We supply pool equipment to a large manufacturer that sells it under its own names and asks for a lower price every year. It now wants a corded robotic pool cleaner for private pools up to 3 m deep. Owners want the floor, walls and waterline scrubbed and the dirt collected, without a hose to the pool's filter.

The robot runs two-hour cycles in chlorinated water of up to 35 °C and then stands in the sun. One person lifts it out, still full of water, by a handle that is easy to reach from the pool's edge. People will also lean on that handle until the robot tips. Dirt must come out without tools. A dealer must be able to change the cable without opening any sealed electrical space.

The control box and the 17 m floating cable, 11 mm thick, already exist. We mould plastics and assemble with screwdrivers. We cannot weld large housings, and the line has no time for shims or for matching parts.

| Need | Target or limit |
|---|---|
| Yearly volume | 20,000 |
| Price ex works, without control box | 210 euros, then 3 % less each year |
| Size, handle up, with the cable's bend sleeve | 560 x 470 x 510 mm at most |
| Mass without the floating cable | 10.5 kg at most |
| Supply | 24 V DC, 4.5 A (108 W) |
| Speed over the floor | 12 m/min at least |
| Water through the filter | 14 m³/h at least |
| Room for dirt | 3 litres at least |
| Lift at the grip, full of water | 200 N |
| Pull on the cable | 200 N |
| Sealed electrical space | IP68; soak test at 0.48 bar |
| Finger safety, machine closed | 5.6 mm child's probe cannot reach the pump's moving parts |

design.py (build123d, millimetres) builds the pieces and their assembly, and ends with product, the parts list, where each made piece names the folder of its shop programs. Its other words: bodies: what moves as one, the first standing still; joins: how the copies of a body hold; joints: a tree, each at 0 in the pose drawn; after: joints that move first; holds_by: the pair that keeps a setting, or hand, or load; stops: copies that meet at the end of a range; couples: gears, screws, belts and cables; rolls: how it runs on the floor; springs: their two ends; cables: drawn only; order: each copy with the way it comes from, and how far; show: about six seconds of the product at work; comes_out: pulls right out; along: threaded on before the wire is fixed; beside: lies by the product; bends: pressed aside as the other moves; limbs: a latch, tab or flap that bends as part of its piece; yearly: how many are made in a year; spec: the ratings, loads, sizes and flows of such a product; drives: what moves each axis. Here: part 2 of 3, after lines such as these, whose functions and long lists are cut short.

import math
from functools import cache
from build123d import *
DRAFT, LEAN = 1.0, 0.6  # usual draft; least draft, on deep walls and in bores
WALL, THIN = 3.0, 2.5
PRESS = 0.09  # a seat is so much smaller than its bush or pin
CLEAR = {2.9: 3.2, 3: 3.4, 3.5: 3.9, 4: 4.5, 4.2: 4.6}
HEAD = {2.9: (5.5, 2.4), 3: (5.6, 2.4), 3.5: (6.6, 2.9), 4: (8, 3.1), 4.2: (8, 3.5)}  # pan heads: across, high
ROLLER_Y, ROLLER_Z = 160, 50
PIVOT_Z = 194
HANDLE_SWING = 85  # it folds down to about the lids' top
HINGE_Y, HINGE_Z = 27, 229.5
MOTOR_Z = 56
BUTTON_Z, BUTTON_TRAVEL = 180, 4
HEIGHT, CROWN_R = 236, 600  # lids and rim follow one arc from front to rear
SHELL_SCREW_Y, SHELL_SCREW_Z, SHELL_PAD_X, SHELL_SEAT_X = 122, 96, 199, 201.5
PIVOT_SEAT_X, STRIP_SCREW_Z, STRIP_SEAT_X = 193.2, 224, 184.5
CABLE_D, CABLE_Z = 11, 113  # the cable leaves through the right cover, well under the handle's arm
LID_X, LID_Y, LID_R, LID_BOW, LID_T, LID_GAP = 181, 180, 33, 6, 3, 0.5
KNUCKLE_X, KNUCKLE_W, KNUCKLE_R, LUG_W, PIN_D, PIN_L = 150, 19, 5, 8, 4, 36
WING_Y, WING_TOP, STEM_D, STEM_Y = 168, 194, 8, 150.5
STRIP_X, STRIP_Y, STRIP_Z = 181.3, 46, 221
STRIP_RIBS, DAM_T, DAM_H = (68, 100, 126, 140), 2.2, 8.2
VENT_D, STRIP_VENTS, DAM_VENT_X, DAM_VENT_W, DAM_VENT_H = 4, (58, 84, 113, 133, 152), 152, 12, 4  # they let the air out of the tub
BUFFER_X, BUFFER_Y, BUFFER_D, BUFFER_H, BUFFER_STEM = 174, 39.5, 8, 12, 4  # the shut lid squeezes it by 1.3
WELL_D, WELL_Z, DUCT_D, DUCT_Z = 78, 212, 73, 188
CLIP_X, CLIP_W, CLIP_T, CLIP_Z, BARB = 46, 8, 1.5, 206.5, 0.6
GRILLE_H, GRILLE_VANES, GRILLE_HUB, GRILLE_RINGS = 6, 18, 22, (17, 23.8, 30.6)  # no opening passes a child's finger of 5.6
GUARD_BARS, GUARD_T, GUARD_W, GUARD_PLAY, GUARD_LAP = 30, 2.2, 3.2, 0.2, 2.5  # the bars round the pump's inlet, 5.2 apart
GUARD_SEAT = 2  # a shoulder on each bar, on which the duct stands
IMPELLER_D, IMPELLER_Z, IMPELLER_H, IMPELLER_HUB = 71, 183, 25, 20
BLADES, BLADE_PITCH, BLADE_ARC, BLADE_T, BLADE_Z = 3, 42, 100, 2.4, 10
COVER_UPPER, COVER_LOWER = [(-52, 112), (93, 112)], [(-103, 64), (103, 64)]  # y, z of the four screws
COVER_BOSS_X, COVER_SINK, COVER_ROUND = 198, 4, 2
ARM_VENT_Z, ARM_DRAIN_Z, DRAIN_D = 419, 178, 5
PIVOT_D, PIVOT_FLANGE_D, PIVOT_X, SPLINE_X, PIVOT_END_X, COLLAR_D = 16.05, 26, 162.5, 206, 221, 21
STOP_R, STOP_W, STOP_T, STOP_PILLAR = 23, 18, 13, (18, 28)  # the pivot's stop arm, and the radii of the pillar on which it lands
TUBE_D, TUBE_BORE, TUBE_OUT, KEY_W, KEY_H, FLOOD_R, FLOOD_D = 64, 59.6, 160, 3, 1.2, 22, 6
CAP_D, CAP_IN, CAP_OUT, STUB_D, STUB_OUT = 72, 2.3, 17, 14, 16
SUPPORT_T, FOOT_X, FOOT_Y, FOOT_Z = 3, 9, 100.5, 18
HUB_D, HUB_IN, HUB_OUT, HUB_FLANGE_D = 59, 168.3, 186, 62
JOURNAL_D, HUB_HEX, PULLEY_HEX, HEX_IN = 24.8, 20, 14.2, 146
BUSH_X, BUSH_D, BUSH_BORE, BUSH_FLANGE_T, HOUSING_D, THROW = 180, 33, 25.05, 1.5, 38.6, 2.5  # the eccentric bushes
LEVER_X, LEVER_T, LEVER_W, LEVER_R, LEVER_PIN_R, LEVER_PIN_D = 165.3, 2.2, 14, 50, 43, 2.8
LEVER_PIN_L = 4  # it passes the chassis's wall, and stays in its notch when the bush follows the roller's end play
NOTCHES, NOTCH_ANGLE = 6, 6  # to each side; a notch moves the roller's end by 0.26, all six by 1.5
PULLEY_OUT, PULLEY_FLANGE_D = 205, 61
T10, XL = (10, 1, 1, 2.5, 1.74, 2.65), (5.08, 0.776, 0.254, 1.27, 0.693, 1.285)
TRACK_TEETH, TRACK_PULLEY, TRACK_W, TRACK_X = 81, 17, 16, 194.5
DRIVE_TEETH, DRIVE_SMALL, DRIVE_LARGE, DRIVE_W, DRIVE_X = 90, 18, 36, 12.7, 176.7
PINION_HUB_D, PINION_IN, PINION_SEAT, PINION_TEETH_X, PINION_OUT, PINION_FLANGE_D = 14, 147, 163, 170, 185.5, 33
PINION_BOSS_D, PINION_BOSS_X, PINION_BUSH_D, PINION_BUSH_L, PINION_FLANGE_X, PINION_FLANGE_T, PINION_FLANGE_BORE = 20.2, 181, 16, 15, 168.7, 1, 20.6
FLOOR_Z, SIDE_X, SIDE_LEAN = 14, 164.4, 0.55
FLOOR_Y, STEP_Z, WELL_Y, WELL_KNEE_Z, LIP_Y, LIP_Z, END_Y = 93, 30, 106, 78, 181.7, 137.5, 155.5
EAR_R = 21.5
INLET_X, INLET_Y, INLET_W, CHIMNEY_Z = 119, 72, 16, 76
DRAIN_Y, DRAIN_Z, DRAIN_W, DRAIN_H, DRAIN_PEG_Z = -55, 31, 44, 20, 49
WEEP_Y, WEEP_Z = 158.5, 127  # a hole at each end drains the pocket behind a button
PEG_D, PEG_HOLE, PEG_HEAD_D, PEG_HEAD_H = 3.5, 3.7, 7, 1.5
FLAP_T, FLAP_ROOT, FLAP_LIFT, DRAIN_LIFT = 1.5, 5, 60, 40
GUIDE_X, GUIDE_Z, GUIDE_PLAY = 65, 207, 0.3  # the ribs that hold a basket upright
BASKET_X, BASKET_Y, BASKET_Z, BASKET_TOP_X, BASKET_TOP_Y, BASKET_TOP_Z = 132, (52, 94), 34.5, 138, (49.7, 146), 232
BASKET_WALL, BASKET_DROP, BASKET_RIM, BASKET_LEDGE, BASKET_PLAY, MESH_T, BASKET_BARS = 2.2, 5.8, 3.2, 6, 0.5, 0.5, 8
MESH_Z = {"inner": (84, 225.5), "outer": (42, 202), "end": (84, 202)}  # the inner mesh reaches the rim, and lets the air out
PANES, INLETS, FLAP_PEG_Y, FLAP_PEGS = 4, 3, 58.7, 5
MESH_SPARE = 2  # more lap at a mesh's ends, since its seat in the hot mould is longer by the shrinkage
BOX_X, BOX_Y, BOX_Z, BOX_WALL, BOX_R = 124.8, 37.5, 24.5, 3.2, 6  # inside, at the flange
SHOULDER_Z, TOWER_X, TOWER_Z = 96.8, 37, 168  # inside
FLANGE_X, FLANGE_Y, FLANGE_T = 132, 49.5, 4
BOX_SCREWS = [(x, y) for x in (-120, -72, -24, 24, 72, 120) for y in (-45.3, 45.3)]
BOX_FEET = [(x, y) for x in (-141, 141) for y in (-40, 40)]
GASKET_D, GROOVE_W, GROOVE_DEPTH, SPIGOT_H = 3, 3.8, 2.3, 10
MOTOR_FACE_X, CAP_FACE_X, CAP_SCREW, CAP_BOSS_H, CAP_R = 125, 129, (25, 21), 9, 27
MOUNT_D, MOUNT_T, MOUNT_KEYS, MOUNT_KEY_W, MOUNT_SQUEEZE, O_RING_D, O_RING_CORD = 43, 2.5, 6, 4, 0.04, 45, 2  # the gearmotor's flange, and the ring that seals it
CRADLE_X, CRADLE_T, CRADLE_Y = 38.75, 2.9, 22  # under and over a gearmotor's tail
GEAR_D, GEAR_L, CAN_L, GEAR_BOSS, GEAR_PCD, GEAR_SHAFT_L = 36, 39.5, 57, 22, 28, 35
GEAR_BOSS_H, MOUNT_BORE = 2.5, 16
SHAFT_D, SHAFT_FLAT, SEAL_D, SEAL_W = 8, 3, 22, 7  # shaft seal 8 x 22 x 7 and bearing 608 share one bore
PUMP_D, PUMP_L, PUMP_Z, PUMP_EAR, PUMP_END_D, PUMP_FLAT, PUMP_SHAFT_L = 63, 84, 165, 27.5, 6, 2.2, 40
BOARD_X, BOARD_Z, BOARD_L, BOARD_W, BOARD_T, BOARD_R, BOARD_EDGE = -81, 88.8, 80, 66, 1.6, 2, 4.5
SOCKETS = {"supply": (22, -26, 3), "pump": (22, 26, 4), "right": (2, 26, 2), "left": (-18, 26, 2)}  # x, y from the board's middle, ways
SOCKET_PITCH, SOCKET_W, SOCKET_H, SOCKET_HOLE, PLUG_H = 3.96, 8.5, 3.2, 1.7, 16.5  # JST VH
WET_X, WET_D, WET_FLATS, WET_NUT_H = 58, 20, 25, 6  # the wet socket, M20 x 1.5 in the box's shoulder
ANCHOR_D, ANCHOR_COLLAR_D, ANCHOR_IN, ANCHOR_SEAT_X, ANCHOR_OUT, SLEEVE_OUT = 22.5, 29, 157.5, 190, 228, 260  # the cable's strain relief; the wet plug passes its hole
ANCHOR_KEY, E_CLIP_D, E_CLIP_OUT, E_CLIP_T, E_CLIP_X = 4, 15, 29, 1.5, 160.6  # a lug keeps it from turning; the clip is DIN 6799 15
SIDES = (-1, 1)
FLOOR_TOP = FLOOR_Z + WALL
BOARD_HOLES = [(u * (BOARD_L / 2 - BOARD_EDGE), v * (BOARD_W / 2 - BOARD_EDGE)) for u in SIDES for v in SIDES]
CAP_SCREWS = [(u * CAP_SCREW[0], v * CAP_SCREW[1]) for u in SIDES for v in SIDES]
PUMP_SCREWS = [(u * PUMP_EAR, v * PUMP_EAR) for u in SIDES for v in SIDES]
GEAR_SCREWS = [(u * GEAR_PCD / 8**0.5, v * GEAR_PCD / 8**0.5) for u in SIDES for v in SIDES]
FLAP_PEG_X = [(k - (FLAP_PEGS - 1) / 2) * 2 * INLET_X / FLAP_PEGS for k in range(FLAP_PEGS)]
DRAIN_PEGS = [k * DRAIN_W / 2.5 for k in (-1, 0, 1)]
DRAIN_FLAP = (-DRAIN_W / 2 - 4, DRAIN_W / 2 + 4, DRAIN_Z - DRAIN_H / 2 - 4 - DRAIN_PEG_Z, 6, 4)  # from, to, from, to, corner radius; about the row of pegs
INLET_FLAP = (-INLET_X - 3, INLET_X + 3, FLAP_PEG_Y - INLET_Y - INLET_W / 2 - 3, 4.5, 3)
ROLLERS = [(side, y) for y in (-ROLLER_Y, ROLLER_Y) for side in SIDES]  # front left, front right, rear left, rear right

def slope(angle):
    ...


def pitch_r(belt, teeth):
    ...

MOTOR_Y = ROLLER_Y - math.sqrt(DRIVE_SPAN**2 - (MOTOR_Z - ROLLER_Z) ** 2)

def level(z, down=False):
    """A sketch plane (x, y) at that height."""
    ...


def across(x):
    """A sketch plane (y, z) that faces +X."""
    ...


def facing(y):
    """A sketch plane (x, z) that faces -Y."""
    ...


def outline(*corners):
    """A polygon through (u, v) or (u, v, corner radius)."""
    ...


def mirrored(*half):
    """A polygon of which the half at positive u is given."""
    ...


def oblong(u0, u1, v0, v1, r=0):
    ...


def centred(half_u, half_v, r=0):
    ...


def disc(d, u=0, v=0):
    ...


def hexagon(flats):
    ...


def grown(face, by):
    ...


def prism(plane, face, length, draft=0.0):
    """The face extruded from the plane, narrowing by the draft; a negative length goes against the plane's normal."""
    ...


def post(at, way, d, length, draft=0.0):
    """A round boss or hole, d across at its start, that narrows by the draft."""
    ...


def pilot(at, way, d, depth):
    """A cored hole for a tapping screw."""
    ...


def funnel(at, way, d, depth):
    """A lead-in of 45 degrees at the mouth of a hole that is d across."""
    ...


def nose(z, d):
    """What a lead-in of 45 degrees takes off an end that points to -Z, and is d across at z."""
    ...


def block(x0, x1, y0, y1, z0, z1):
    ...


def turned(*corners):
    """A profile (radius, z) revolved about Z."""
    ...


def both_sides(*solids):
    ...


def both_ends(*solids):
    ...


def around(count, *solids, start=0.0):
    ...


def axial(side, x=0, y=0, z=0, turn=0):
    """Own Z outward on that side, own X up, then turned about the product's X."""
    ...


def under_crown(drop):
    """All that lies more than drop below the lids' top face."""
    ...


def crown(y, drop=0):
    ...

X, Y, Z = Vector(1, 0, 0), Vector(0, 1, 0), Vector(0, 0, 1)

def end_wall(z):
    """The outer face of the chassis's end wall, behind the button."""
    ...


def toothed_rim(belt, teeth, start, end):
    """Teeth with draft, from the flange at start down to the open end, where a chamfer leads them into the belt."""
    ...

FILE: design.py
def pulley_hollow():
    seat, hole = HEX_IN + 2 * THIN, CLEAR[4.2] / 2
    return turned((0, PULLEY_OUT), (7.3, PULLEY_OUT), (6.8, TUBE_OUT + 7), (4.8, TUBE_OUT + 5), (4.6, seat), (hole, seat), (hole, seat - THIN), (0, seat - THIN))


def make_belt_pulley():
    web, rim = PULLEY_OUT - 2, pitch_r(T10, TRACK_PULLEY) - 6
    with BuildPart() as pulley:
        add(toothed_rim(T10, TRACK_PULLEY, web, HUB_OUT + 0.1))
        add(post((0, 0, HUB_OUT), Z, 2 * rim, web - HUB_OUT, LEAN), mode=Mode.SUBTRACT)
        add(post((0, 0, web), Z, PULLEY_FLANGE_D, PULLEY_OUT - web))
        add(post((0, 0, web), -Z, 19.8, web - TUBE_OUT - 3.6, LEAN))
        add(prism(level(TUBE_OUT + 3.6), hexagon(PULLEY_HEX + 0.25), HEX_IN + THIN - TUBE_OUT - 3.6, LEAN))
        add(around(6, prism(level(web), oblong(8.5, rim + 0.8, -0.95, 0.95), -14, LEAN)))
        add([pulley_hollow(), nose(HEX_IN + THIN, PULLEY_HEX - 1.6)], mode=Mode.SUBTRACT)
    return pulley.part


def d_shape(d, flat, both=False):
    return (disc(d) & oblong(-flat if both else -d, flat, -d, d)).faces()[0]


def pinion_recess():
    shaft_end = MOTOR_FACE_X + GEAR_SHAFT_L
    return [post((0, 0, PINION_OUT), -Z, 9, PINION_OUT - PINION_SEAT, LEAN), post((0, 0, shaft_end), Z, CLEAR[4], PINION_SEAT - shaft_end)]


def make_motor_pulley():
    """A cup over the chassis's boss. Its hub runs in a bush right under the belt, so the gearmotor's shaft carries only the torque."""
    web, cup = PINION_OUT - WALL, PINION_BOSS_D + 1.1
    with BuildPart() as pulley:
        add(toothed_rim(XL, DRIVE_SMALL, PINION_OUT - 2, PINION_TEETH_X))
        add(post((0, 0, PINION_OUT), -Z, PINION_FLANGE_D, 2))
        add(post((0, 0, PINION_TEETH_X), Z, cup, web - PINION_TEETH_X, LEAN), mode=Mode.SUBTRACT)
        add(post((0, 0, web), -Z, PINION_HUB_D - 0.05, web - PINION_IN, 0.55))
        add(prism(level(PINION_IN), d_shape(SHAFT_D + 0.34, SHAFT_FLAT + 0.17, both=True), MOTOR_FACE_X + GEAR_SHAFT_L - PINION_IN, LEAN), mode=Mode.SUBTRACT)
        add([funnel((0, 0, PINION_IN), Z, 2 * SHAFT_FLAT + 0.8, 1.2), nose(PINION_IN, PINION_HUB_D - 2), *pinion_recess()], mode=Mode.SUBTRACT)
    return pulley.part


def make_pulley_flange():
    """A loose collar on the chassis's boss; it guides the belt's inner edge."""
    with BuildPart() as flange:
        with BuildSketch():
            Circle(PINION_FLANGE_D / 2)
            Circle(PINION_FLANGE_BORE / 2, mode=Mode.SUBTRACT)
        extrude(amount=PINION_FLANGE_T)
    return flange.part


def bush_place(side, y):
    """On the axis of an eccentric bush's seat, with its lever (+Y) toward the middle of the robot."""
    flipped = side * y < 0
    return axial(side, 0, y, ROLLER_Z + (THROW if flipped else -THROW), 180 * flipped)


def bush_hollows():
    """The groove that takes the chassis's housing, and the pocket in the thick side."""
    r, deep = HOUSING_D / 2, BUSH_X - LEVER_X
    groove = turned((BUSH_D / 2, BUSH_X), (r + 0.2, BUSH_X), (r + 0.45, LEVER_X), (BUSH_D / 2 - deep * slope(LEAN) - 0.5, LEVER_X), (BUSH_D / 2 - (deep - 0.8) * slope(LEAN), LEVER_X + 0.8))
    crescent = ((disc(BUSH_D - 3.6) - disc(BUSH_BORE + 3.2, THROW)) & oblong(-BUSH_D, 0, -11, 11)).faces()[0]
    return [groove, prism(level(LEVER_X), crescent, deep - 2, LEAN)]


def bush_bore():
    top = BUSH_X + BUSH_FLANGE_T
    return [post((THROW, 0, top), -Z, BUSH_BORE, top - LEVER_X, 0.55), funnel((THROW, 0, top), -Z, BUSH_BORE, 0.5)]


def make_roller_bush():
    """It tensions a belt: the rear ones the drive belts, then the front ones the tracks. The lever is lifted, turned, and its pin dropped into the next notch."""
    top, skirt = BUSH_X + BUSH_FLANGE_T, HOUSING_D + 5
    with BuildPart() as bush:
        add(post((0, 0, LEVER_X), Z, skirt, top - LEVER_X, LEAN))
        add(prism(level(LEVER_X), mirrored((LEVER_W / 2, HOUSING_D / 2), (4, LEVER_R, 2)), LEVER_T))
        add([post((0, LEVER_PIN_R, LEVER_X), -Z, LEVER_PIN_D, LEVER_PIN_L, DRAFT), prism(level(LEVER_X + LEVER_T), oblong(-3, 3, LEVER_R - 3, LEVER_R - 1), 2.2, DRAFT)])
        for hollow in bush_hollows() + bush_bore():
            add(hollow, mode=Mode.SUBTRACT)
    return bush.part


def support_holes():
    return [post((s * FOOT_X, ROLLER_Y - FOOT_Y, FOOT_Z - ROLLER_Z), -Z, CLEAR[3.5], WALL) for s in SIDES]


def make_centre_support():
    """About the front roller's axis; it stands in the gap between the two brushes."""
    y, z = ROLLER_Y - FOOT_Y, FOOT_Z - ROLLER_Z
    wall, step = ROLLER_Y - WELL_Y + 0.1, STEP_Z - ROLLER_Z  # it bears on the chassis's wall and step
    with BuildPart() as support:
        with BuildSketch(across(-SUPPORT_T / 2)):
            Circle(24)
            add(outline((0, 24), (wall, 6, 2), (wall, step), (y + 5, step), (y + 5, z - WALL), (y - 20, z - WALL), (0, -24)))
        extrude(amount=SUPPORT_T)
        add(both_sides(post((0, 0, 0), X, STUB_D + 6, CAP_IN - 0.3), post((CAP_IN - 0.3, 0, 0), X, STUB_D, STUB_OUT - CAP_IN + 0.3, LEAN)))
        add(both_sides(prism(across(0), oblong(y - 5.5, y + 5.5, z - WALL - 0.07, z + 0.07), FOOT_X + 5, LEAN)))
        add(both_sides(post((STUB_OUT, 0, 0), -X, STUB_D - 5, STUB_OUT - 1.5, LEAN)) + support_holes(), mode=Mode.SUBTRACT)
    return support.part


# Belts, bought. They are drawn in the (y, z) of the product, about x = 0, just taut with the eccentric bushes in their middle notch.
# The one or two notches that take up the journals' play and give the pretension are left out


def belt_path(belt, first, second, n1, n2):
    """Gives the point s along a belt and h outside its pitch line, from the top of the first pulley on, and the teeth's turn on the second."""
    r1, r2, span = pitch_r(belt, n1), pitch_r(belt, n2), math.dist(first, second)
    way, a = math.atan2(second[1] - first[1], second[0] - first[0]), math.asin((r1 - r2) / span)
    leave, run = way - math.pi / 2 + a, span * math.cos(a)  # anticlockwise: where it leaves the first pulley
    wrap1, wrap2 = r1 * (math.pi + 2 * a), r2 * (math.pi - 2 * a)
    lead = r1 * ((leave - math.pi / 2 + math.pi) % (2 * math.pi) - math.pi)

    def point(s, h):
        s = (s - lead) % (2 * run + wrap1 + wrap2)
        if s < run:
            centre, r, t, on = first, r1, leave, s
        elif s < run + wrap2:
            centre, r, t, on = second, r2, leave + (s - run) / r2, 0
        elif s < 2 * run + wrap2:
            centre, r, t, on = second, r2, leave + wrap2 / r2, s - run - wrap2
        else:
            centre, r, t, on = first, r1, leave + wrap2 / r2 + (s - 2 * run - wrap2) / r1, 0
        return centre[0] + (r + h) * math.cos(t) - on * math.sin(t), centre[1] + (r + h) * math.sin(t) + on * math.cos(t)

    return point, math.degrees(leave + (-(lead + run) % belt[0]) / r2) - 90


TRACK_PATH, _ = belt_path(T10, (ROLLER_Y, ROLLER_Z), (-ROLLER_Y, ROLLER_Z), TRACK_PULLEY, TRACK_PULLEY)
DRIVE_PATH, MOTOR_TURN = belt_path(XL, (ROLLER_Y, ROLLER_Z), (MOTOR_Y, MOTOR_Z), DRIVE_LARGE, DRIVE_SMALL)


def toothed_side(belt, path, teeth, out):
    pitch, back, land, high, tip, root = belt
    tooth = [(-root, land), (-tip, land + high), (tip, land + high), (root, land), (pitch / 2, land)]
    return outline(*[path(k * pitch + u, out * h) for k in range(teeth) for u, h in tooth])


def make_track_belt():
    with BuildPart() as belt:
        with BuildSketch(across(0)):
            add(toothed_side(T10, TRACK_PATH, TRACK_TEETH, 1))
            add(toothed_side(T10, TRACK_PATH, TRACK_TEETH, -1), mode=Mode.SUBTRACT)
        extrude(amount=TRACK_W / 2, both=True)
    return belt.part


def make_drive_belt():
    with BuildPart() as belt:
        with BuildSketch(across(0)):
            with Locations((ROLLER_Y, ROLLER_Z)):
                large = Circle(pitch_r(XL, DRIVE_LARGE) + XL[1])
            with Locations((MOTOR_Y, MOTOR_Z)):
                small = Circle(pitch_r(XL, DRIVE_SMALL) + XL[1])
            make_hull([*large.edges(), *small.edges()])
            add(toothed_side(XL, DRIVE_PATH, DRIVE_TEETH, -1), mode=Mode.SUBTRACT)
        extrude(amount=DRIVE_W / 2, both=True)
    return belt.part


# Chassis


def side_wall(z):
    """The outer face of the chassis's side."""
    return SIDE_X + (z - FLOOR_Z) * slope(SIDE_LEAN)


def between_walls(x, z, lean):
    """A slab about the middle, 2 x wide at height z, that widens upward by the lean."""
    return prism(facing(250), mirrored((x + (-40 - z) * slope(lean), -40), (x + (280 - z) * slope(lean), 280)), 500)


WELL_PROFILE = [(FLOOR_Y, FLOOR_Z), (FLOOR_Y + 0.4, STEP_Z), (WELL_Y - 0.7, STEP_Z), (WELL_Y, WELL_KNEE_Z, 45), (LIP_Y, LIP_Z)]


def basket_guide():
    """A rib on which a basket's sloping wall leans, behind one of its bars."""
    foot, taper = WELL_KNEE_Z - 8, (GUIDE_Z - WELL_KNEE_Z + 8) * slope(0.55)
    side = outline(*[(basket_at(z)[2] + GUIDE_PLAY, z) for z in (foot, GUIDE_Z)], (END_Y + 5, GUIDE_Z), (END_Y + 5, foot))
    return prism(across(GUIDE_X - 5), side, 10) & prism(facing(200), Pos(GUIDE_X, 0) * mirrored((0.7 + taper, foot), (0.7, GUIDE_Z)), 120)


@cache
def chassis_rooms():
    """The tub and the two pockets behind the buttons, which the mould's core forms."""
    rise = (LIP_Z - WELL_KNEE_Z) / (LIP_Y - WELL_Y)
    lip = lambda y: LIP_Z + (y - LIP_Y) * rise + WALL * math.hypot(1, rise)
    inner = END_Y - 4.2
    tub = mirrored((FLOOR_Y - WALL, FLOOR_TOP, 2), (FLOOR_Y - WALL + 0.4, STEP_Z + WALL, 2), (WELL_Y - WALL - 0.7, STEP_Z + WALL, 2), (WELL_Y - WALL, lip(WELL_Y - WALL), 48), (inner, lip(inner), 3), (inner + 160 * slope(LEAN), lip(inner) + 160))
    pocket = outline((end_wall(lip(END_Y)), lip(END_Y)), (LIP_Y - 2, lip(LIP_Y - 2)), (LIP_Y + 30, lip(LIP_Y - 2)), (LIP_Y + 30, 275), (end_wall(275), 275))
    walls = between_walls(SIDE_X - WALL, FLOOR_Z, SIDE_LEAN)
    return [(prism(across(-170), tub, 340) & walls).cut(*both_ends(*both_sides(basket_guide()))), *both_ends(prism(across(-170), pocket, 340) & walls)]


def chassis_side_holes(side):
    """What the mould's slide on that side forms, right through the wall."""
    out = side * X
    angles = [math.radians(k * NOTCH_ANGLE) for k in range(-NOTCHES, NOTCHES + 1)]
    seat = [post((0, 0, BUSH_X), -Z, BUSH_D + 0.28, 20, LEAN), *[post((LEVER_PIN_R * math.sin(a), LEVER_PIN_R * math.cos(a), LEVER_X), -Z, LEVER_PIN_D + 0.2, 4, DRAFT) for a in angles]]
    holes = [hole.moved(bush_place(side, y)) for y in (-ROLLER_Y, ROLLER_Y) for hole in seat]
    pinion = (side * PINION_BOSS_X, MOTOR_Y, MOTOR_Z)
    holes += [post(pinion, -out, PINION_BUSH_D - PRESS, PINION_BUSH_L), post(pinion, -out, PINION_HUB_D + 0.9, PINION_BOSS_X - SIDE_X + WALL + 0.5, LEAN)]
    holes += [post((side * PIVOT_SEAT_X, 0, PIVOT_Z), -out, 18 - PRESS, 16.5), post((side * (PIVOT_SEAT_X - 16.5), 0, PIVOT_Z), -out, PIVOT_D + 0.6, 15, LEAN)]
    holes += both_ends(prism(across(side * 167), stop_outline(THIN), side * (PIVOT_X - STOP_T + THIN - 167), LEAN))
    holes += both_ends(post((side * (side_wall(WEEP_Z) + 1), WEEP_Y, WEEP_Z), -out, DRAIN_D, WALL + 2, DRAFT))
    for u in (-1, 0, 1):
        y = DRAIN_Y + u * (DRAIN_W + 3) / 3
        holes.append(prism(across(side * 166), oblong(y - (DRAIN_W - 6) / 6, y + (DRAIN_W - 6) / 6, DRAIN_Z - DRAIN_H / 2, DRAIN_Z + DRAIN_H / 2, 2), -side * 5.5, DRAFT))
    if side > 0:
        holes.append(post((ANCHOR_SEAT_X, 0, CABLE_Z), -X, ANCHOR_D + 0.8, ANCHOR_SEAT_X - SIDE_X + WALL + 0.5, 0.55))
        holes.append(prism(across(ANCHOR_SEAT_X), oblong(-ANCHOR_KEY / 2 - 0.25, ANCHOR_KEY / 2 + 0.25, CABLE_Z + 5, CABLE_Z + ANCHOR_COLLAR_D / 2 + 1), -ANCHOR_KEY - 0.3, DRAFT))
    return holes


SIDE_BOSSES = [(y, z, COVER_BOSS_X) for y, z in COVER_UPPER + COVER_LOWER] + [(s * SHELL_SCREW_Y, SHELL_SCREW_Z, SHELL_PAD_X) for s in SIDES]  # y, z, x of the end


def chassis_pilots():
    return [pilot((x, y, z), -X, 4.2, x - side_wall(z)) for y, z, x in SIDE_BOSSES]


def chassis_top_holes():
    slot = oblong(-STEM_D / 2 - 0.4, STEM_D / 2 + 0.4, -END_Y - 1, -END_Y + 6)
    notch = oblong(160, 168, -STRIP_Y - 0.6, STRIP_Y + 0.6)
    holes = [pilot((x, y, BOX_Z), -Z, 4.2, BOX_Z - FLOOR_Z) for x, y in BOX_FEET]
    return holes + both_ends(prism(level(215), slot, BUTTON_Z - STEM_D / 2 - 0.3 - 215, 0.5)) + both_sides(prism(level(235), notch, STRIP_Z - THIN - 235, DRAFT))


def inlet_slot():
    return prism(level(FLOOR_Z), oblong(-INLET_X, INLET_X, INLET_Y - INLET_W / 2, INLET_Y + INLET_W / 2, 4), CHIMNEY_Z - FLOOR_Z, LEAN)


def peg(at, way, staked):
    """A stud through a flap: as moulded, or with its end melted down to a head."""
    r, top = PEG_D / 2, FLAP_T + PEG_HEAD_H
    with_head = turned((0, -0.5), (r, -0.5), (r, 0), (r - 0.03, FLAP_T), (PEG_HEAD_D / 2, FLAP_T), (PEG_HEAD_D / 2, top, 1), (0, top))
    length = with_head.volume / (math.pi * (r - 0.06) ** 2)
    return (with_head if staked else post((0, 0, -0.5), Z, PEG_D, length, DRAFT)).moved(Plane(at, z_dir=way).location)


@cache
def make_chassis(staked=True):
    ear = [(FLOOR_Y, FLOOR_Z), (ROLLER_Y + EAR_R - 0.3, ROLLER_Z - EAR_R, EAR_R), (LIP_Y + 0.7, LIP_Z + 2.2), (END_Y + 4, LIP_Z + 25), (END_Y + 2, HEIGHT)]
    with BuildPart() as chassis:
        add(prism(across(-170), mirrored(*ear), 340))
        add(between_walls(SIDE_X, FLOOR_Z, SIDE_LEAN) & under_crown(LID_T + WALL + 0.2), mode=Mode.INTERSECT)
        add(chassis_rooms(), mode=Mode.SUBTRACT)
        well = outline((FLOOR_Y - 0.2, 0), *WELL_PROFILE, (LIP_Y + 30, LIP_Z), (LIP_Y + 30, 0))
        add(both_ends(prism(across(-170), well, 340) & between_walls(SIDE_X - 1.9, FLOOR_Z, -SIDE_LEAN)), mode=Mode.SUBTRACT)
        # Inside: inlet chimneys, seats of the motor unit, stops for the handle's pivots
        chimney = prism(level(FLOOR_TOP), oblong(-INLET_X - THIN, INLET_X + THIN, INLET_Y - INLET_W / 2 - THIN, INLET_Y + INLET_W / 2 + THIN, 6), CHIMNEY_Z - FLOOR_TOP, LEAN)
        feet = [post((x, y, FLOOR_TOP), Z, 9.4, BOX_Z - FLOOR_TOP, DRAFT) for x, y in BOX_FEET]
        floor_ribs = [prism(level(FLOOR_TOP), oblong(x - 1, x + 1, -FLOOR_Y + 2, FLOOR_Y - 2), 3, DRAFT) for x in (-154, 154)]
        add(both_ends(chimney) + feet + floor_ribs)
        add(both_ends(*both_sides(stop_pillar())))
        # Outside: bearing housings, the seat of the cable's anchor, bosses for covers and shell, pegs for the drain flaps
        add([post((0, 0, SIDE_X - 1), Z, HOUSING_D, BUSH_X - SIDE_X + 1, DRAFT).moved(bush_place(s, y)) for s, y in ROLLERS])
        add(post((side_wall(CABLE_Z) - 1, 0, CABLE_Z), X, ANCHOR_COLLAR_D, ANCHOR_SEAT_X - side_wall(CABLE_Z) + 1, LEAN))
        housings = [post((SIDE_X, MOTOR_Y, MOTOR_Z), X, PINION_BOSS_D + 2.6, PINION_FLANGE_X - SIDE_X, DRAFT), post((PINION_FLANGE_X, MOTOR_Y, MOTOR_Z), X, PINION_BOSS_D, PINION_BOSS_X - PINION_FLANGE_X, LEAN)]
        bosses = [post((side_wall(z) - 1, y, z), X, 9.8, x - side_wall(z) + 1, LEAN) for y, z, x in SIDE_BOSSES]
        bosses += [post((side_wall(PIVOT_Z) - 1, 0, PIVOT_Z), X, 24, PIVOT_SEAT_X - 5 - side_wall(PIVOT_Z) + 1, LEAN)]
        bosses += [peg((side_wall(DRAIN_PEG_Z), DRAIN_Y + y, DRAIN_PEG_Z), (1, 0, -slope(SIDE_LEAN)) if staked else X, staked) for y in DRAIN_PEGS]
        gussets = [prism(across(side_wall(PIVOT_Z) - 1.5), oblong(u0, u1, v0, v1), 14, DRAFT) for u0, u1, v0, v1 in ((-45, -11, PIVOT_Z - 1, PIVOT_Z + 1), (11, 45, PIVOT_Z - 1, PIVOT_Z + 1), (-1, 1, PIVOT_Z + 11, STRIP_Z - 4))]
        ribs = both_ends(*[prism(across(side_wall(z) - 1), oblong(30, y, z - 1.1, z + 1.1), 8, DRAFT) for y, z in ((ROLLER_Y + 12, SHELL_SCREW_Z), (END_Y - 15, 135))])
        add(both_sides(*housings, *bosses, *gussets, *ribs))
        add([post((s * FOOT_X, t * FOOT_Y, STEP_Z + 1), -Z, 8.4, STEP_Z + 1 - FOOT_Z, DRAFT) for s in SIDES for t in SIDES])
        add([pilot((s * FOOT_X, t * FOOT_Y, FOOT_Z), Z, 3.5, STEP_Z + 0.5 - FOOT_Z) for s in SIDES for t in SIDES], mode=Mode.SUBTRACT)
        add(both_sides(*chassis_pilots()), mode=Mode.SUBTRACT)
        add(both_ends(inlet_slot()) + chassis_top_holes(), mode=Mode.SUBTRACT)
        add(chassis_side_holes(-1) + chassis_side_holes(1), mode=Mode.SUBTRACT)
    return chassis.part


STOP_TAPER = (PIVOT_Z - FLOOR_Z) * slope(0.5)


def stop_outline(inset):
    """A pillar in the side wall, seen from the side; the pivot's arm lands flat on its top."""
    swing = math.radians(HANDLE_SWING)
    (y0, z0), (y1, z1) = [(r * math.sin(swing) + STOP_W / 2 * math.cos(swing), PIVOT_Z + r * math.cos(swing) - STOP_W / 2 * math.sin(swing)) for r in STOP_PILLAR]
    foot = FLOOR_TOP if inset else FLOOR_TOP - 1
    return outline((y0 + inset, z0 - inset), (y1 - inset, z1 - inset), (y1 + STOP_TAPER - inset, foot), (y0 - STOP_TAPER + inset, foot))


def stop_pillar():
    back = PIVOT_X - STOP_T
    return prism(across(back - 5), stop_outline(0), STOP_T + 8) & prism(facing(60), outline((back, PIVOT_Z), (back - STOP_TAPER, FLOOR_Z), (PIVOT_X, FLOOR_Z), (PIVOT_X + 2, PIVOT_Z)), 120)


def flap(sizes, pegs):
    with BuildPart() as sheet:
        with BuildSketch():
            add(oblong(*sizes))
            with Locations(*[(x, 0) for x in pegs]):
                Circle(PEG_HOLE / 2, mode=Mode.SUBTRACT)
        extrude(amount=FLAP_T)
    return sheet.part


def make_drain_flap():
    return flap(DRAIN_FLAP, DRAIN_PEGS)


# Filter baskets, drawn in the place of the rear one

BASKET_H = BASKET_TOP_Z - BASKET_Z
COLLAR = THIN + BASKET_PLAY - (CHIMNEY_Z - FLOOR_TOP) * slope(LEAN)  # from the inlet's edge to the collar round the chimney's top


def basket_at(z, inset=0):
    """Half the length, and the inner and the outer side, at that height."""
    t = (z - BASKET_Z) / BASKET_H
    mix = lambda a, b: a + (b - a) * t
    return mix(BASKET_X, BASKET_TOP_X) - inset, mix(BASKET_Y[0], BASKET_TOP_Y[0]) + inset, mix(BASKET_Y[1], BASKET_TOP_Y[1]) - inset * math.hypot(1, (BASKET_TOP_Y[1] - BASKET_Y[1]) / BASKET_H)


@cache
def basket_body(inset):
    """The inlet lies in a shelf, which stands on the chimney; the dirt falls off its flap into the sump beside it."""
    low, high, shelf, step = BASKET_Z + inset, BASKET_TOP_Z + 10, CHIMNEY_Z + inset, INLET_Y + INLET_W / 2 + COLLAR + inset
    (x0, a0, b0), (x1, a1, b1) = basket_at(low, inset), basket_at(high, inset)
    with BuildPart() as body:
        add(prism(across(-160), outline((a0, low), (b0, low), (b1, high), (a1, high)), 320))
        add(prism(facing(170), mirrored((x0, low), (x1, high)), 140), mode=Mode.INTERSECT)
        fillet([e for e in body.edges() if e.bounding_box().size.Z > 100], 5 - inset)
        add(prism(across(-160), outline((30, shelf), (step, shelf), (step + (shelf - low + 5) * slope(LEAN), low - 5), (30, low - 5)), 320), mode=Mode.SUBTRACT)
    return body.solid()


def basket_walls():
    """For each wall: the plane of its inner face, with x along it and the normal outward, and the outline of its mesh."""
    walls = {}
    for name, (z0, z1) in MESH_Z.items():
        (x0, a0, b0), (x1, a1, b1) = basket_at(z0, BASKET_WALL), basket_at(z1, BASKET_WALL)
        corners = {"inner": [(-x0 + 4, a0, z0), (x0 - 4, a0, z0), (x1 - 4, a1, z1), (-x1 + 4, a1, z1)], "outer": [(x0 - 4, b0, z0), (-x0 + 4, b0, z0), (-x1 + 4, b1, z1), (x1 - 4, b1, z1)],
                   "end": [(x0, a0 + 4, z0), (x0, b0 - 4, z0), (x1, b1 - 4, z1), (x1, a1 + 4, z1)]}
        p = [Vector(c) for c in corners[name]]
        plane = Plane((p[0] + p[1]) / 2, p[1] - p[0], (p[1] - p[0]).cross(p[3] - p[0]))
        walls[name] = plane, [tuple(plane.to_local_coords(q))[:2] for q in p]
    return walls


def mesh_corners(name):
    return [(*corner, 2) for corner in basket_walls()[name][1]]


def mesh_panel(name):
    with BuildPart() as panel:
        with BuildSketch():
            add(outline(*mesh_corners(name)))
        extrude(amount=MESH_T)
    return panel.part


def make_inner_mesh():
    return mesh_panel("inner")


def make_outer_mesh():
    return mesh_panel("outer")


def make_end_mesh():
    return mesh_panel("end")


def mesh_places():
    walls = basket_walls()
    end = walls["end"][0]
    flipped = Plane((-(end.origin + end.z_dir * MESH_T).X, end.origin.Y, (end.origin + end.z_dir * MESH_T).Z), end.x_dir, (end.z_dir.X, 0, -end.z_dir.Z))
    return [("inner", walls["inner"][0].location), ("outer", walls["outer"][0].location), ("end", end.location), ("end", flipped.location)]


def mesh_inserts():
    return [prism(Plane(place), outline(*mesh_corners(name)), MESH_T) for name, place in mesh_places()]


def basket_windows(name):
    """The windows of one wall, from the mesh outward. The walls lean, so the upper edges rise to let the slide out."""
    plane, (a, b, c, d) = basket_walls()[name]
    panes, edge, land, depth = 1 if name == "end" else PANES, BASKET_BARS / 2, 0.1, 3
    lift = depth * (slope(DRAFT) - plane.z_dir.Z / plane.y_dir.Z)

    def pane(k, v0, v1, out, more=0):
        def at(k, v):
            left, right = a[0] + (d[0] - a[0]) * v / c[1], b[0] + (c[0] - b[0]) * v / c[1]
            return left + MESH_SPARE + (right - left - 2 * MESH_SPARE) * k / panes
        corners = (at(k, v0) + edge, v0), (at(k + 1, v0) - edge, v0), (at(k + 1, v1) - edge, v1 + more), (at(k, v1) + edge, v1 + more)
        return plane.offset(MESH_T + out) * outline(*[(*corner, 3) for corner in corners]).outer_wire()

    rows = (edge, c[1] / 2 - edge), (c[1] / 2 + edge, c[1] - edge)
    return [Solid.make_loft([pane(k, *row, 0), pane(k, *row, land), pane(k, *row, land + depth, lift)], ruled=True) for row in rows for k in range(panes)]


def basket_inlets():
    width = 2 * INLET_X / INLETS
    return [prism(level(CHIMNEY_Z), Pos((k + 0.5) * width - INLET_X, INLET_Y) * centred(width / 2 - 1.2, INLET_W / 2 - 0.5, 3), BASKET_WALL) for k in range(INLETS)]


@cache
def make_basket(staked=True):
    with BuildPart() as basket:
        add(basket_body(0))
        y0, y1 = basket_at(crown(BASKET_TOP_Y[0], BASKET_DROP))[1], basket_at(crown(BASKET_TOP_Y[1] - 6, BASKET_DROP))[2]
        # The rim is wider at the ends, where the fingers hook under it
        add(prism(level(190), oblong(-BASKET_TOP_X - BASKET_LEDGE, BASKET_TOP_X + BASKET_LEDGE, y0 - BASKET_RIM, y1 + BASKET_RIM, 7), 50).cut(under_crown(BASKET_DROP + BASKET_WALL)))
        add(under_crown(BASKET_DROP), mode=Mode.INTERSECT)
        add(basket_body(BASKET_WALL), mode=Mode.SUBTRACT)
        collar = Pos(0, INLET_Y) * centred(INLET_X + COLLAR, INLET_W / 2 + COLLAR, 5.5)
        add(prism(level(CHIMNEY_Z), grown(collar, 2), -3).cut(prism(level(CHIMNEY_Z), collar, -3), block(-INLET_X - 9, INLET_X + 9, INLET_Y + 5, INLET_Y + 25, CHIMNEY_Z - 3, CHIMNEY_Z)))
        add([peg((x, FLAP_PEG_Y, CHIMNEY_Z + BASKET_WALL), Z, staked) for x in FLAP_PEG_X])
        add(mesh_inserts(), mode=Mode.SUBTRACT)
        add(basket_inlets() + basket_windows("inner") + basket_windows("outer") + both_sides(*basket_windows("end")), mode=Mode.SUBTRACT)
    return basket.part


def make_inlet_flap():
    return flap(INLET_FLAP, FLAP_PEG_X)


# Centre strip, grille and impeller


def knuckle_hollow():
    under = STRIP_Z - THIN
    return prism(level(under), oblong(KNUCKLE_X - KNUCKLE_W / 2 + 2.2, KNUCKLE_X + KNUCKLE_W / 2 - 3.1, HINGE_Y - 2.6, HINGE_Y + 2.6), HINGE_Z - 4.2 - under, DRAFT)


def strip_side_holes(reach=KNUCKLE_X + KNUCKLE_W / 2):
    pins = [post((KNUCKLE_X - KNUCKLE_W / 2, s * HINGE_Y, HINGE_Z), X, PIN_D - PRESS, reach - KNUCKLE_X + KNUCKLE_W / 2) for s in SIDES]
    return pins + [pilot((STRIP_X, 0, STRIP_SCREW_Z), -X, 3.5, 12)]


def strip_top_holes():
    well = turned((0, STRIP_Z), (WELL_D / 2 + 0.15, STRIP_Z), (WELL_D / 2, WELL_Z), (DUCT_D / 2 + 0.3, WELL_Z), (DUCT_D / 2, DUCT_Z), (0, DUCT_Z))
    slot = prism(level(STRIP_Z), oblong(CLIP_X - 3, CLIP_X + 0.25, -CLIP_W / 2 - 0.4, CLIP_W / 2 + 0.4), CLIP_Z - STRIP_Z, LEAN)
    notch = block(WELL_D / 2 - 1, CLIP_X - 2, -CLIP_W / 2 - 0.3, CLIP_W / 2 + 0.3, STRIP_Z - 2, STRIP_Z)
    pocket = prism(level(STRIP_Z), oblong(CLIP_X - 1, CLIP_X + 1.7, -2.5, 2.5), -9, DRAFT)  # for the screwdriver
    vents = [post((x, STRIP_Y - DAM_T - 0.3 - VENT_D / 2, STRIP_Z), -Z, VENT_D, THIN, DRAFT) for x in STRIP_VENTS]  # one in each bay between the ribs, under a lid's edge
    return [well, *around(2, *vents), *both_sides(slot, notch, pocket, *both_ends(post((BUFFER_X, BUFFER_Y, STRIP_Z), -Z, BUFFER_STEM + 0.1, THIN, DRAFT)))]

@cache
def make_centre_strip():
    under = STRIP_Z - THIN
    with BuildPart() as strip:
        add(prism(level(under), centred(STRIP_X, STRIP_Y), THIN))
        flange = prism(level(under), oblong(-159.1, 159.1, STRIP_Y - 2.3, STRIP_Y), -13, DRAFT)
        ribs = [prism(level(under), oblong(x - 1, x + 1, -STRIP_Y + 1, STRIP_Y - 1), -12, DRAFT) for x in STRIP_RIBS]
        clip = prism(level(under), oblong(CLIP_X - 5.4, CLIP_X + 3.3, -CLIP_W / 2 - 2.4, CLIP_W / 2 + 2.4), CLIP_Z - under, DRAFT)
        dam = prism(level(STRIP_Z), oblong(-STRIP_X, STRIP_X, STRIP_Y - DAM_T, STRIP_Y), DAM_H, DRAFT)  # it throttles what the pump draws in past the lid's seal; its notches vent the tub
        dam = dam.cut(*both_sides(prism(level(STRIP_Z + DAM_H), Pos(DAM_VENT_X, STRIP_Y) * centred(DAM_VENT_W / 2, 5), -DAM_VENT_H, DRAFT)))
        back = PIVOT_X - STOP_T - 0.5  # a tab on two gussets keeps each of the handle's pivots in
        ribs.append(prism(level(under), oblong(back - 2.4, back, -14, 14), PIVOT_Z + 4 - under, LEAN))
        ribs += both_ends(prism(level(under), oblong(STRIP_RIBS[-1], back - 1, 9, 11), -11, DRAFT))
        add(both_ends(flange, dam) + both_sides(clip, *ribs))
        add(turned((0, under), (WELL_D / 2 + THIN + 0.15, under), (WELL_D / 2 + THIN, WELL_Z - THIN), (DUCT_D / 2 + THIN + 0.3, WELL_Z - THIN), (DUCT_D / 2 + THIN, DUCT_Z), (0, DUCT_Z)))
        knuckle = outline((HINGE_Y - KNUCKLE_R, STRIP_Z), (HINGE_Y - KNUCKLE_R + 0.4, HINGE_Z + KNUCKLE_R - 0.4, 4.4), (HINGE_Y + KNUCKLE_R - 0.4, HINGE_Z + KNUCKLE_R - 0.4, 4.4), (HINGE_Y + KNUCKLE_R, STRIP_Z))
        knuckle = prism(across(KNUCKLE_X - KNUCKLE_W / 2), knuckle, KNUCKLE_W) & prism(level(STRIP_Z), oblong(KNUCKLE_X - KNUCKLE_W / 2, KNUCKLE_X + KNUCKLE_W / 2, 0, 50), 15, LEAN)
        boss = prism(across(STRIP_X - 14.5), outline((-4, STRIP_Z), (-3.8, STRIP_SCREW_Z + 3.8, 3.6), (3.8, STRIP_SCREW_Z + 3.8, 3.6), (4, STRIP_Z)), 14.5)
        add(both_sides(boss, *both_ends(knuckle)))
        add(both_sides(*both_ends(knuckle_hollow())), mode=Mode.SUBTRACT)
        add(strip_top_holes() + both_sides(*strip_side_holes()), mode=Mode.SUBTRACT)
    return strip.part


def clip_taper():
    return prism(level(CLIP_Z - 4), centred(CLIP_X + 5, CLIP_W / 2), 20, LEAN)


@cache
def make_grille():
    r, top = WELL_D / 2 - 0.2, WELL_Z + GRILLE_H
    with BuildPart() as grille:
        add(turned((r - 0.1, WELL_Z), (r, top), (r - 2.2, top), (r - 2, WELL_Z)))
        add(turned((0, top), (GRILLE_HUB / 2, top), (GRILLE_HUB / 2 - 0.1, WELL_Z), (GRILLE_HUB / 2 - 1.8, WELL_Z), (GRILLE_HUB / 2 - 2, top - 2), (0, top - 2)))
        add([turned((ring - 0.7, WELL_Z), (ring + 0.7, WELL_Z), (ring + 0.8, top), (ring - 0.8, top)) for ring in GRILLE_RINGS])
        vane = (Rot(0, 0, 18) * oblong(0, r - GRILLE_HUB / 2 + 0.4, -0.8, 0.8)).moved(Pos(GRILLE_HUB / 2 - 1, 0))
        add(around(GRILLE_VANES, prism(level(top), vane, -GRILLE_H, DRAFT) & post((0, 0, WELL_Z), Z, 2 * r - 1, GRILLE_H)))
        # Two clips lie in notches of the well's edge and catch under the strip until a screwdriver prises them in
        clip = outline((r - 2, top), (r - 1.9, STRIP_Z), (CLIP_X - 0.16, STRIP_Z), (CLIP_X, CLIP_Z - 0.25), (CLIP_X + 0.15 + BARB, CLIP_Z - 0.25), (CLIP_X + 0.15 + BARB, CLIP_Z - 1.1), (CLIP_X - 0.7, CLIP_Z - 3.5),
                       (CLIP_X - CLIP_T + 0.15, CLIP_Z - 3.5), (CLIP_X - CLIP_T - 0.1, STRIP_Z - 1.8), (r - 0.2, STRIP_Z - 1.8), (r - 0.25, top))
        add(both_sides(prism(facing(CLIP_W), clip, 2 * CLIP_W) & clip_taper()))
    return grille.part


def helicoid(section, arc):
    """A radial section swept up the blades' helix, centred on the first blade. It is left-handed: turned anticlockwise, seen from above, it lifts the water."""
    path = Edge.make_helix(BLADE_PITCH, BLADE_PITCH * arc / 360, IMPELLER_D / 2)
    lead = (arc - BLADE_ARC) / 2
    return Solid.sweep(Plane.XZ * section, Wire([path]), is_frenet=True).rotate(Axis.Z, -lead).moved(Pos(0, 0, BLADE_Z - BLADE_PITCH * lead / 360)).mirror(Plane.XZ)


def impeller_hollows():
    shaft_end = PUMP_Z + PUMP_SHAFT_L - IMPELLER_Z
    return [turned((5.2, 0), (IMPELLER_HUB / 2 - 2, 0), (IMPELLER_HUB / 2 - 2.3, shaft_end), (5.5, shaft_end)), prism(level(0), d_shape(PUMP_END_D + 0.5, PUMP_FLAT + 0.25), shaft_end, LEAN),
            funnel((0, 0, 0), Z, PUMP_END_D + 0.5, 0.5), post((0, 0, shaft_end), Z, CLEAR[3], IMPELLER_H - shaft_end)]


def make_impeller():
    r, far = IMPELLER_HUB / 2, 25
    with BuildPart() as impeller:
        add(post((0, 0, 0), Z, IMPELLER_HUB - 1.5, IMPELLER_H))
        # The hub is widest at the blades' roots and has draft above and below them
        flank = outline((r - 1.2, -far), (r - far * slope(DRAFT), -far), (r, 0), (r - far * slope(DRAFT), far), (r - 1.2, far))
        add(around(BLADES, helicoid(flank, 360 / BLADES) & post((0, 0, 0), Z, IMPELLER_D, IMPELLER_H)))
        add(around(BLADES, helicoid(oblong(r - 1, IMPELLER_D / 2, -BLADE_T / 2, BLADE_T / 2), BLADE_ARC)))
        add(impeller_hollows(), mode=Mode.SUBTRACT)
    return impeller.part


# Sealed motor unit


@cache
def box_body(out):
    """The room inside the motor box, grown by so much."""
    with BuildPart() as body:
        add(prism(level(BOX_Z), centred(BOX_X + out, BOX_Y + out, BOX_R + out), TOWER_Z + out - BOX_Z, LEAN))
        tower = mirrored((140, BOX_Z), (140, SHOULDER_Z + out), (TOWER_X + out, SHOULDER_Z + out, 7 - out), (TOWER_X + out - 1, TOWER_Z + 10))
        add(prism(facing(60), tower, 120), mode=Mode.INTERSECT)
    return body.solid()


def mount_keys():
    """Wedges on the floor of the box's recess. The cap presses the flange's notches onto them, so the torque meets no play."""
    key = oblong(MOUNT_D / 2 - 2.2, MOUNT_D / 2 + 1.5, -MOUNT_KEY_W / 2, MOUNT_KEY_W / 2)
    return around(MOUNT_KEYS, prism(level(CAP_FACE_X - MOTOR_FACE_X - MOUNT_T), key, MOUNT_T, 6))


def cradle():
    """A fork that hangs from the shoulder over a gearmotor's tail; a rib of the cover closes it from below."""
    r, top, low = GEAR_D / 2, SHOULDER_Z + 7, MOTOR_Z - 6
    fork = prism(level(top), Pos(CRADLE_X, MOTOR_Y) * centred(CRADLE_T / 2, CRADLE_Y), low - top, 0.55)
    mouth = prism(across(CRADLE_X - 5), Pos(MOTOR_Y, 0) * mirrored((r + 0.3, low), (r, MOTOR_Z)), 10)
    return fork.cut(post((CRADLE_X - 5, MOTOR_Y, MOTOR_Z), X, GEAR_D, 10), mouth)


def guard_bars():
    """They keep fingers from the impeller. Their tips centre the strip's duct on it, and their shoulders carry the strip's middle."""
    foot, tip = TOWER_Z + 1, DUCT_Z + GUARD_LAP
    r = DUCT_D / 2 - GUARD_PLAY + (DUCT_Z - foot) * slope(LEAN)
    bar = prism(level(foot), oblong(r - GUARD_W, r, -GUARD_T / 2, GUARD_T / 2), tip - foot, LEAN)
    shoulder = prism(level(foot), oblong(r - GUARD_W, r + GUARD_SEAT, -GUARD_T / 2, GUARD_T / 2), DUCT_Z - foot, LEAN)
    return around(GUARD_BARS, bar.fuse(shoulder).cut(prism(facing(3), outline((r - 1.3, tip), (r, tip), (r, tip - 1.6)), 6)))


def box_end_holes():
    """The way in for the gearmotor, the recess that keys its flange, and the holes for the cap's screws."""
    thick, floor = CAP_FACE_X - MOTOR_FACE_X, MOUNT_T - MOUNT_SQUEEZE
    seat = [post((0, 0, thick), -Z, MOUNT_D + 0.4, floor).cut(*mount_keys()), post((0, 0, thick - floor), -Z, GEAR_D + 0.5, thick - floor + 1)]
    holes = [hole.moved(axial(1, MOTOR_FACE_X, MOTOR_Y, MOTOR_Z)) for hole in seat]
    return holes + [pilot((CAP_FACE_X + CAP_BOSS_H, MOTOR_Y + u, MOTOR_Z + v), -X, 3.5, 10.7) for u, v in CAP_SCREWS]


def mount_holes():
    thick = CAP_FACE_X - MOTOR_FACE_X
    sunk = turned((0, thick), (3.4, thick), (CLEAR[3] / 2, thick - 1.7), (CLEAR[3] / 2, 0), (0, 0))
    return [post((0, 0, thick), -Z, MOUNT_BORE, thick - GEAR_BOSS_H - 0.1, LEAN), *[sunk.moved(Pos(u, v)) for u, v in GEAR_SCREWS]]


def make_motor_flange():
    thick = CAP_FACE_X - MOTOR_FACE_X
    with BuildPart() as flange:
        add(post((0, 0, thick), -Z, MOUNT_D, MOUNT_T))
        add(turned((0, 0), (GEAR_D / 2 - 0.3, 0), (GEAR_D / 2 + 0.15, 0.6), (GEAR_D / 2 + 0.18, thick - MOUNT_T), (0, thick - MOUNT_T)))
        add([post((0, 0, 0), Z, GEAR_BOSS + 0.2, GEAR_BOSS_H + 0.1, LEAN), *mount_holes(), *mount_keys()], mode=Mode.SUBTRACT)
    return flange.part


def box_inner_holes():
    """For the screws of pump motor, board and cover, and for the pump motor's spigot."""
    holes = [pilot((x, y, PUMP_Z), Z, 3.5, 10.8) for x, y in PUMP_SCREWS] + [pilot((BOARD_X + u, v, BOARD_Z), Z, 2.9, 8.8) for u, v in BOARD_HOLES]
    return holes + [pilot((x, y, BOX_Z), Z, 3.5, 9.8) for x, y in BOX_SCREWS] + [post((0, 0, TOWER_Z), Z, 20.2, 2.5)]


def box_top_holes():
    seat = turned((0, TOWER_Z + 12), (SEAL_D / 2 + 0.5, TOWER_Z + 12), (SEAL_D / 2, TOWER_Z + 11.3), (SEAL_D / 2 - 0.07, TOWER_Z + 4.5), (6, TOWER_Z + 4.5), (6, TOWER_Z + 2.5), (0, TOWER_Z + 2.5))
    return [seat, post((WET_X, 0, SHOULDER_Z), Z, WET_D + 0.2, BOX_WALL), *[post((x, y, BOX_Z), Z, CLEAR[4.2], FLANGE_T) for x, y in BOX_FEET]]


@cache
def make_motor_box():
    top = BOX_Z + FLANGE_T
    with BuildPart() as box:
        add(box_body(BOX_WALL))
        add(prism(level(BOX_Z), centred(FLANGE_X, FLANGE_Y, 8), FLANGE_T, DRAFT))
        add([prism(level(BOX_Z), Pos(x - math.copysign(6, x), y) * centred(12, 6, 5.5), FLANGE_T, DRAFT) for x, y in BOX_FEET])
        add([post((x, y, top), Z, 7.6, 7.5, DRAFT) for x, y in BOX_SCREWS] + [prism(level(top), oblong(x - 1.1, x + 1.1, math.copysign(BOX_Y + 1, y), y), 7, DRAFT) for x, y in BOX_SCREWS])
        add(both_ends(*[prism(level(top), oblong(x - 1.2, x + 1.2, BOX_Y, BOX_Y + BOX_WALL + 3.5), SHOULDER_Z - top, LEAN) for x in (-96, -48, 0, 48, 96)]))
        face = [prism(across(CAP_FACE_X), oblong(MOTOR_Y - CAP_R - 3, MOTOR_Y + CAP_R + 3, top - 2, MOTOR_Z + CAP_R + 1, 1.5), -2)]
        face += [post((MOTOR_FACE_X, MOTOR_Y + u, MOTOR_Z + v), X, 8.4, CAP_FACE_X + CAP_BOSS_H - MOTOR_FACE_X, DRAFT) for u, v in CAP_SCREWS]
        add(both_sides(*face))
        add([post((0, 0, TOWER_Z), Z, SEAL_D + 7, 12, DRAFT)] + [post((x, y, TOWER_Z), Z, 8.4, 10, DRAFT) for x, y in PUMP_SCREWS])
        add(guard_bars())
        add(box_body(0), mode=Mode.SUBTRACT)
        # Inside: cradles for the gearmotors, bosses for the pump motor and the board
        add(both_sides(cradle()))
        add([post((x, y, TOWER_Z + 1), -Z, 8.4, TOWER_Z + 1 - PUMP_Z, DRAFT) for x, y in PUMP_SCREWS])
        add([post((BOARD_X + u, v, SHOULDER_Z + 1), -Z, 6.6, SHOULDER_Z + 1 - BOARD_Z, DRAFT) for u, v in BOARD_HOLES])
        add(box_inner_holes() + box_top_holes() + both_sides(*box_end_holes()), mode=Mode.SUBTRACT)
    return box.part


def gasket_line(more=0):
    middle = 0.3 + BOX_WALL / 2
    return centred(BOX_X + middle + more, BOX_Y + middle + more, BOX_R + middle + more)


def make_box_cover():
    with BuildPart() as cover:
        add(prism(level(BOX_Z), centred(FLANGE_X, FLANGE_Y, 8), -FLANGE_T, DRAFT))
        add(prism(level(BOX_Z), gasket_line(GROOVE_W / 2), -GROOVE_DEPTH).cut(prism(level(BOX_Z), gasket_line(-GROOVE_W / 2), -GROOVE_DEPTH)), mode=Mode.SUBTRACT)
        spigot = centred(BOX_X - 0.25, BOX_Y - 0.25, BOX_R)
        add(prism(level(BOX_Z), spigot, SPIGOT_H, DRAFT))  # its height stiffens the ends, which have no screws
        floor = BOX_Z - FLANGE_T + WALL
        add(prism(level(BOX_Z + SPIGOT_H), grown(spigot, -2), floor - BOX_Z - SPIGOT_H, DRAFT), mode=Mode.SUBTRACT)
        add([prism(level(floor), oblong(x - 1, x + 1, -BOX_Y + 1.5, BOX_Y - 1.5), 6, DRAFT) for x in range(-100, 101, 40)] + [prism(level(floor), centred(BOX_X - 1.5, 1), 6, DRAFT)])
        add(both_sides(prism(level(floor), Pos(CRADLE_X, 0) * centred(1.3, 10), MOTOR_Z - GEAR_D / 2 + 0.05 - floor, DRAFT)))
        add([post((x, y, BOX_Z), -Z, CLEAR[3.5], FLANGE_T, DRAFT) for x, y in BOX_SCREWS], mode=Mode.SUBTRACT)
    return cover.part


def make_box_gasket():
    with BuildPart() as gasket:
        path = gasket_line().outer_wire()
        with BuildSketch(Plane(path @ 0, z_dir=path % 0)):
            Circle(GASKET_D / 2)
        sweep(path=path)
    return gasket.part


def make_seal_cap():
    """Holds the outboard bearing and the shaft seal of a gearmotor, and clamps its flange."""
    r, top, groove = SEAL_D / 2, 2 * SEAL_W + 3, O_RING_D / 2 - 0.2
    with BuildPart() as cap:
        add(turned((r + 0.7, 0), (groove, 0), (groove, 1.5), (groove + 2.7, 1.5), (groove + 2.7, 0), (CAP_R, 0), (CAP_R + 0.2, CAP_BOSS_H + WALL), (CAP_R - 2.3, CAP_BOSS_H + WALL), (CAP_R - 2.5, 3.5), (r + 3.2, 3.5),
                   (r + 2.9, top), (r + 0.5, top), (r, top - 0.8), (r - 0.07, SEAL_W + 2), (r - 1.5, SEAL_W + 2), (r - 1.5, SEAL_W), (r + 0.2, SEAL_W), (r + 0.3, 0.5)))
        crush_rib = outline((r + 0.6, 0.5), (r + 0.6, SEAL_W), (r - 0.04, SEAL_W), (r - 0.04, 1.2), (r + 0.2, 0.5))
        add(around(12, prism(facing(0.9), crush_rib, 1.8)))
        add(around(8, prism(level(3), oblong(r + 2, CAP_R - 1.5, -0.9, 0.9), 8, DRAFT), start=22.5))
        for y, x in CAP_SCREWS:
            ear = Rot(0, 0, math.degrees(math.atan2(y, x))) * outline((CAP_R - 1.5, -4.6), (math.hypot(x, y), -4.6), (math.hypot(x, y), 4.6), (CAP_R - 1.5, 4.6))
            add([prism(level(CAP_BOSS_H), ear, WALL), post((x, y, CAP_BOSS_H), Z, 9.2, WALL)])
            add(post((x, y, CAP_BOSS_H), Z, CLEAR[3.5], WALL), mode=Mode.SUBTRACT)
    return cap.part


def socket_pins(ways):
    return [(k - (ways - 1) / 2) * SOCKET_PITCH for k in range(ways)]


def make_board():
    with BuildPart() as board:
        with BuildSketch():
            RectangleRounded(BOARD_L, BOARD_W, BOARD_R)
            with Locations(*BOARD_HOLES):
                Circle(CLEAR[2.9] / 2, mode=Mode.SUBTRACT)
            with Locations(*[(x + u, -y) for x, y, ways in SOCKETS.values() for u in socket_pins(ways)]):
                Circle(SOCKET_HOLE / 2, mode=Mode.SUBTRACT)
        extrude(amount=BOARD_T)
    return board.part


# Bought parts


def pan_screw(d, length, tapping=True):
    across_head, high = HEAD[d]
    tip = [(0.1 * d, -length), (d / 2, 0.8 * d - length)] if tapping else [(0.39 * d, -length), (d / 2, 0.12 * d - length)]
    with BuildPart() as screw:
        add(turned((0, -length), *tip, (d / 2, 0), (across_head / 2, 0), (across_head / 2, 0.55 * high), (0.32 * across_head, high), (0, high)))
        add(around(2, prism(level(high), centred(0.26 * across_head, 0.06 * across_head), -0.5 * high)) + [prism(level(high), centred(0.06 * across_head, 0.26 * across_head), -0.5 * high)], mode=Mode.SUBTRACT)
    return screw.part


def make_face_screw():
    with BuildPart() as screw:
        add(turned((0, -10), (1.2, -10), (1.5, -9.7), (1.5, -1.86), (3.36, 0), (0, 0)))
        add(prism(level(0), hexagon(2), -1.2), mode=Mode.SUBTRACT)
    return screw.part


def make_hinge_pin():
    """The burrs beside its three grooves bite into the knuckle."""
    with BuildPart() as pin:
        Cylinder(PIN_D / 2, PIN_L, align=(Align.CENTER, Align.CENTER, Align.MIN))
        chamfer(pin.edges().filter_by(GeomType.CIRCLE), 0.4)
        groove = outline((PIN_D / 2 - 0.35, 0), (PIN_D / 2 + 0.1, -0.3), (PIN_D / 2 + 0.1, 0.3))  # without the burrs
        add(around(3, prism(level(PIN_L / 3), groove, PIN_L / 3)), mode=Mode.SUBTRACT)
    return pin.part


def make_lid_buffer():
    r, stem = BUFFER_D / 2, BUFFER_STEM / 2
    with BuildPart() as buffer:
        add(turned((0, BUFFER_H), (r - 0.4, BUFFER_H, 1), (r, 0), (stem, 0), (stem, -THIN), (stem + 0.7, -THIN), (stem - 0.6, -THIN - 3.5), (0, -THIN - 3.5)))
    return buffer.part


def flanged_bush(bore, outside, length, flange, thick):
    with BuildPart() as bush:
        add(turned((bore / 2, thick - length), (outside / 2 - 0.4, thick - length), (outside / 2, thick - length + 0.8), (outside / 2, 0), (flange / 2, 0), (flange / 2, thick), (bore / 2 + 0.3, thick), (bore / 2, thick - 0.3)))
    return bush.part


def make_pinion_bush():
    r, bore = PINION_BUSH_D / 2, PINION_HUB_D / 2
    with BuildPart() as bush:
        add(turned((bore, -PINION_BUSH_L), (r - 0.4, -PINION_BUSH_L), (r, 0.8 - PINION_BUSH_L), (r, 0), (bore + 0.3, 0), (bore, -0.3)))
    return bush.part


def make_pivot_bush():
    return flanged_bush(16, 18, 17, 24, 1)


def make_bearing_inner():
    with BuildPart() as ring:
        add(turned((SHAFT_D / 2, 0), (6.25, 0), (6.25, SEAL_W), (SHAFT_D / 2, SEAL_W)))
    return ring.part


def make_bearing_outer():
    with BuildPart() as ring:
        add(turned((6.3, 0.3), (9.5, 0.3), (9.5, 0), (SEAL_D / 2 - 0.3, 0), (SEAL_D / 2, 0.3), (SEAL_D / 2, SEAL_W - 0.3), (SEAL_D / 2 - 0.3, SEAL_W), (9.5, SEAL_W), (9.5, SEAL_W - 0.3), (6.3, SEAL_W - 0.3)))
    return ring.part


def make_shaft_seal():
    """Its open side, with the garter spring, faces the water at +Z."""
    r, h, w = SHAFT_D / 2, (SEAL_D - SHAFT_D) / 2, SEAL_W
    ring = [(0.93, 0), (1, 0.1), (1, 0.9), (0.93, 1), (0.76, 1), (0.72, 0.95), (0.72, 0.28)]
    lip = [(0.3, 0.28), (0.25, 0.42), (0.3, 0.56), (0.41, 0.62), (0.41, 0.72), (0.36, 0.8), (0.36, 0.88), (0.3, 0.95), (0.23, 0.95), (0, 0.72), (0.205, 0.28), (0, 0.1), (0, 0.04), (0.22, 0)]
    with BuildPart() as seal:
        add(turned(*[(r + a * h, b * w) for a, b in ring], *[(r + a * w, b * w) for a, b in lip]))
    return seal.part


def make_cap_o_ring():
    with BuildPart() as ring:
        Torus((O_RING_D + O_RING_CORD) / 2, O_RING_CORD / 2)
    return ring.part
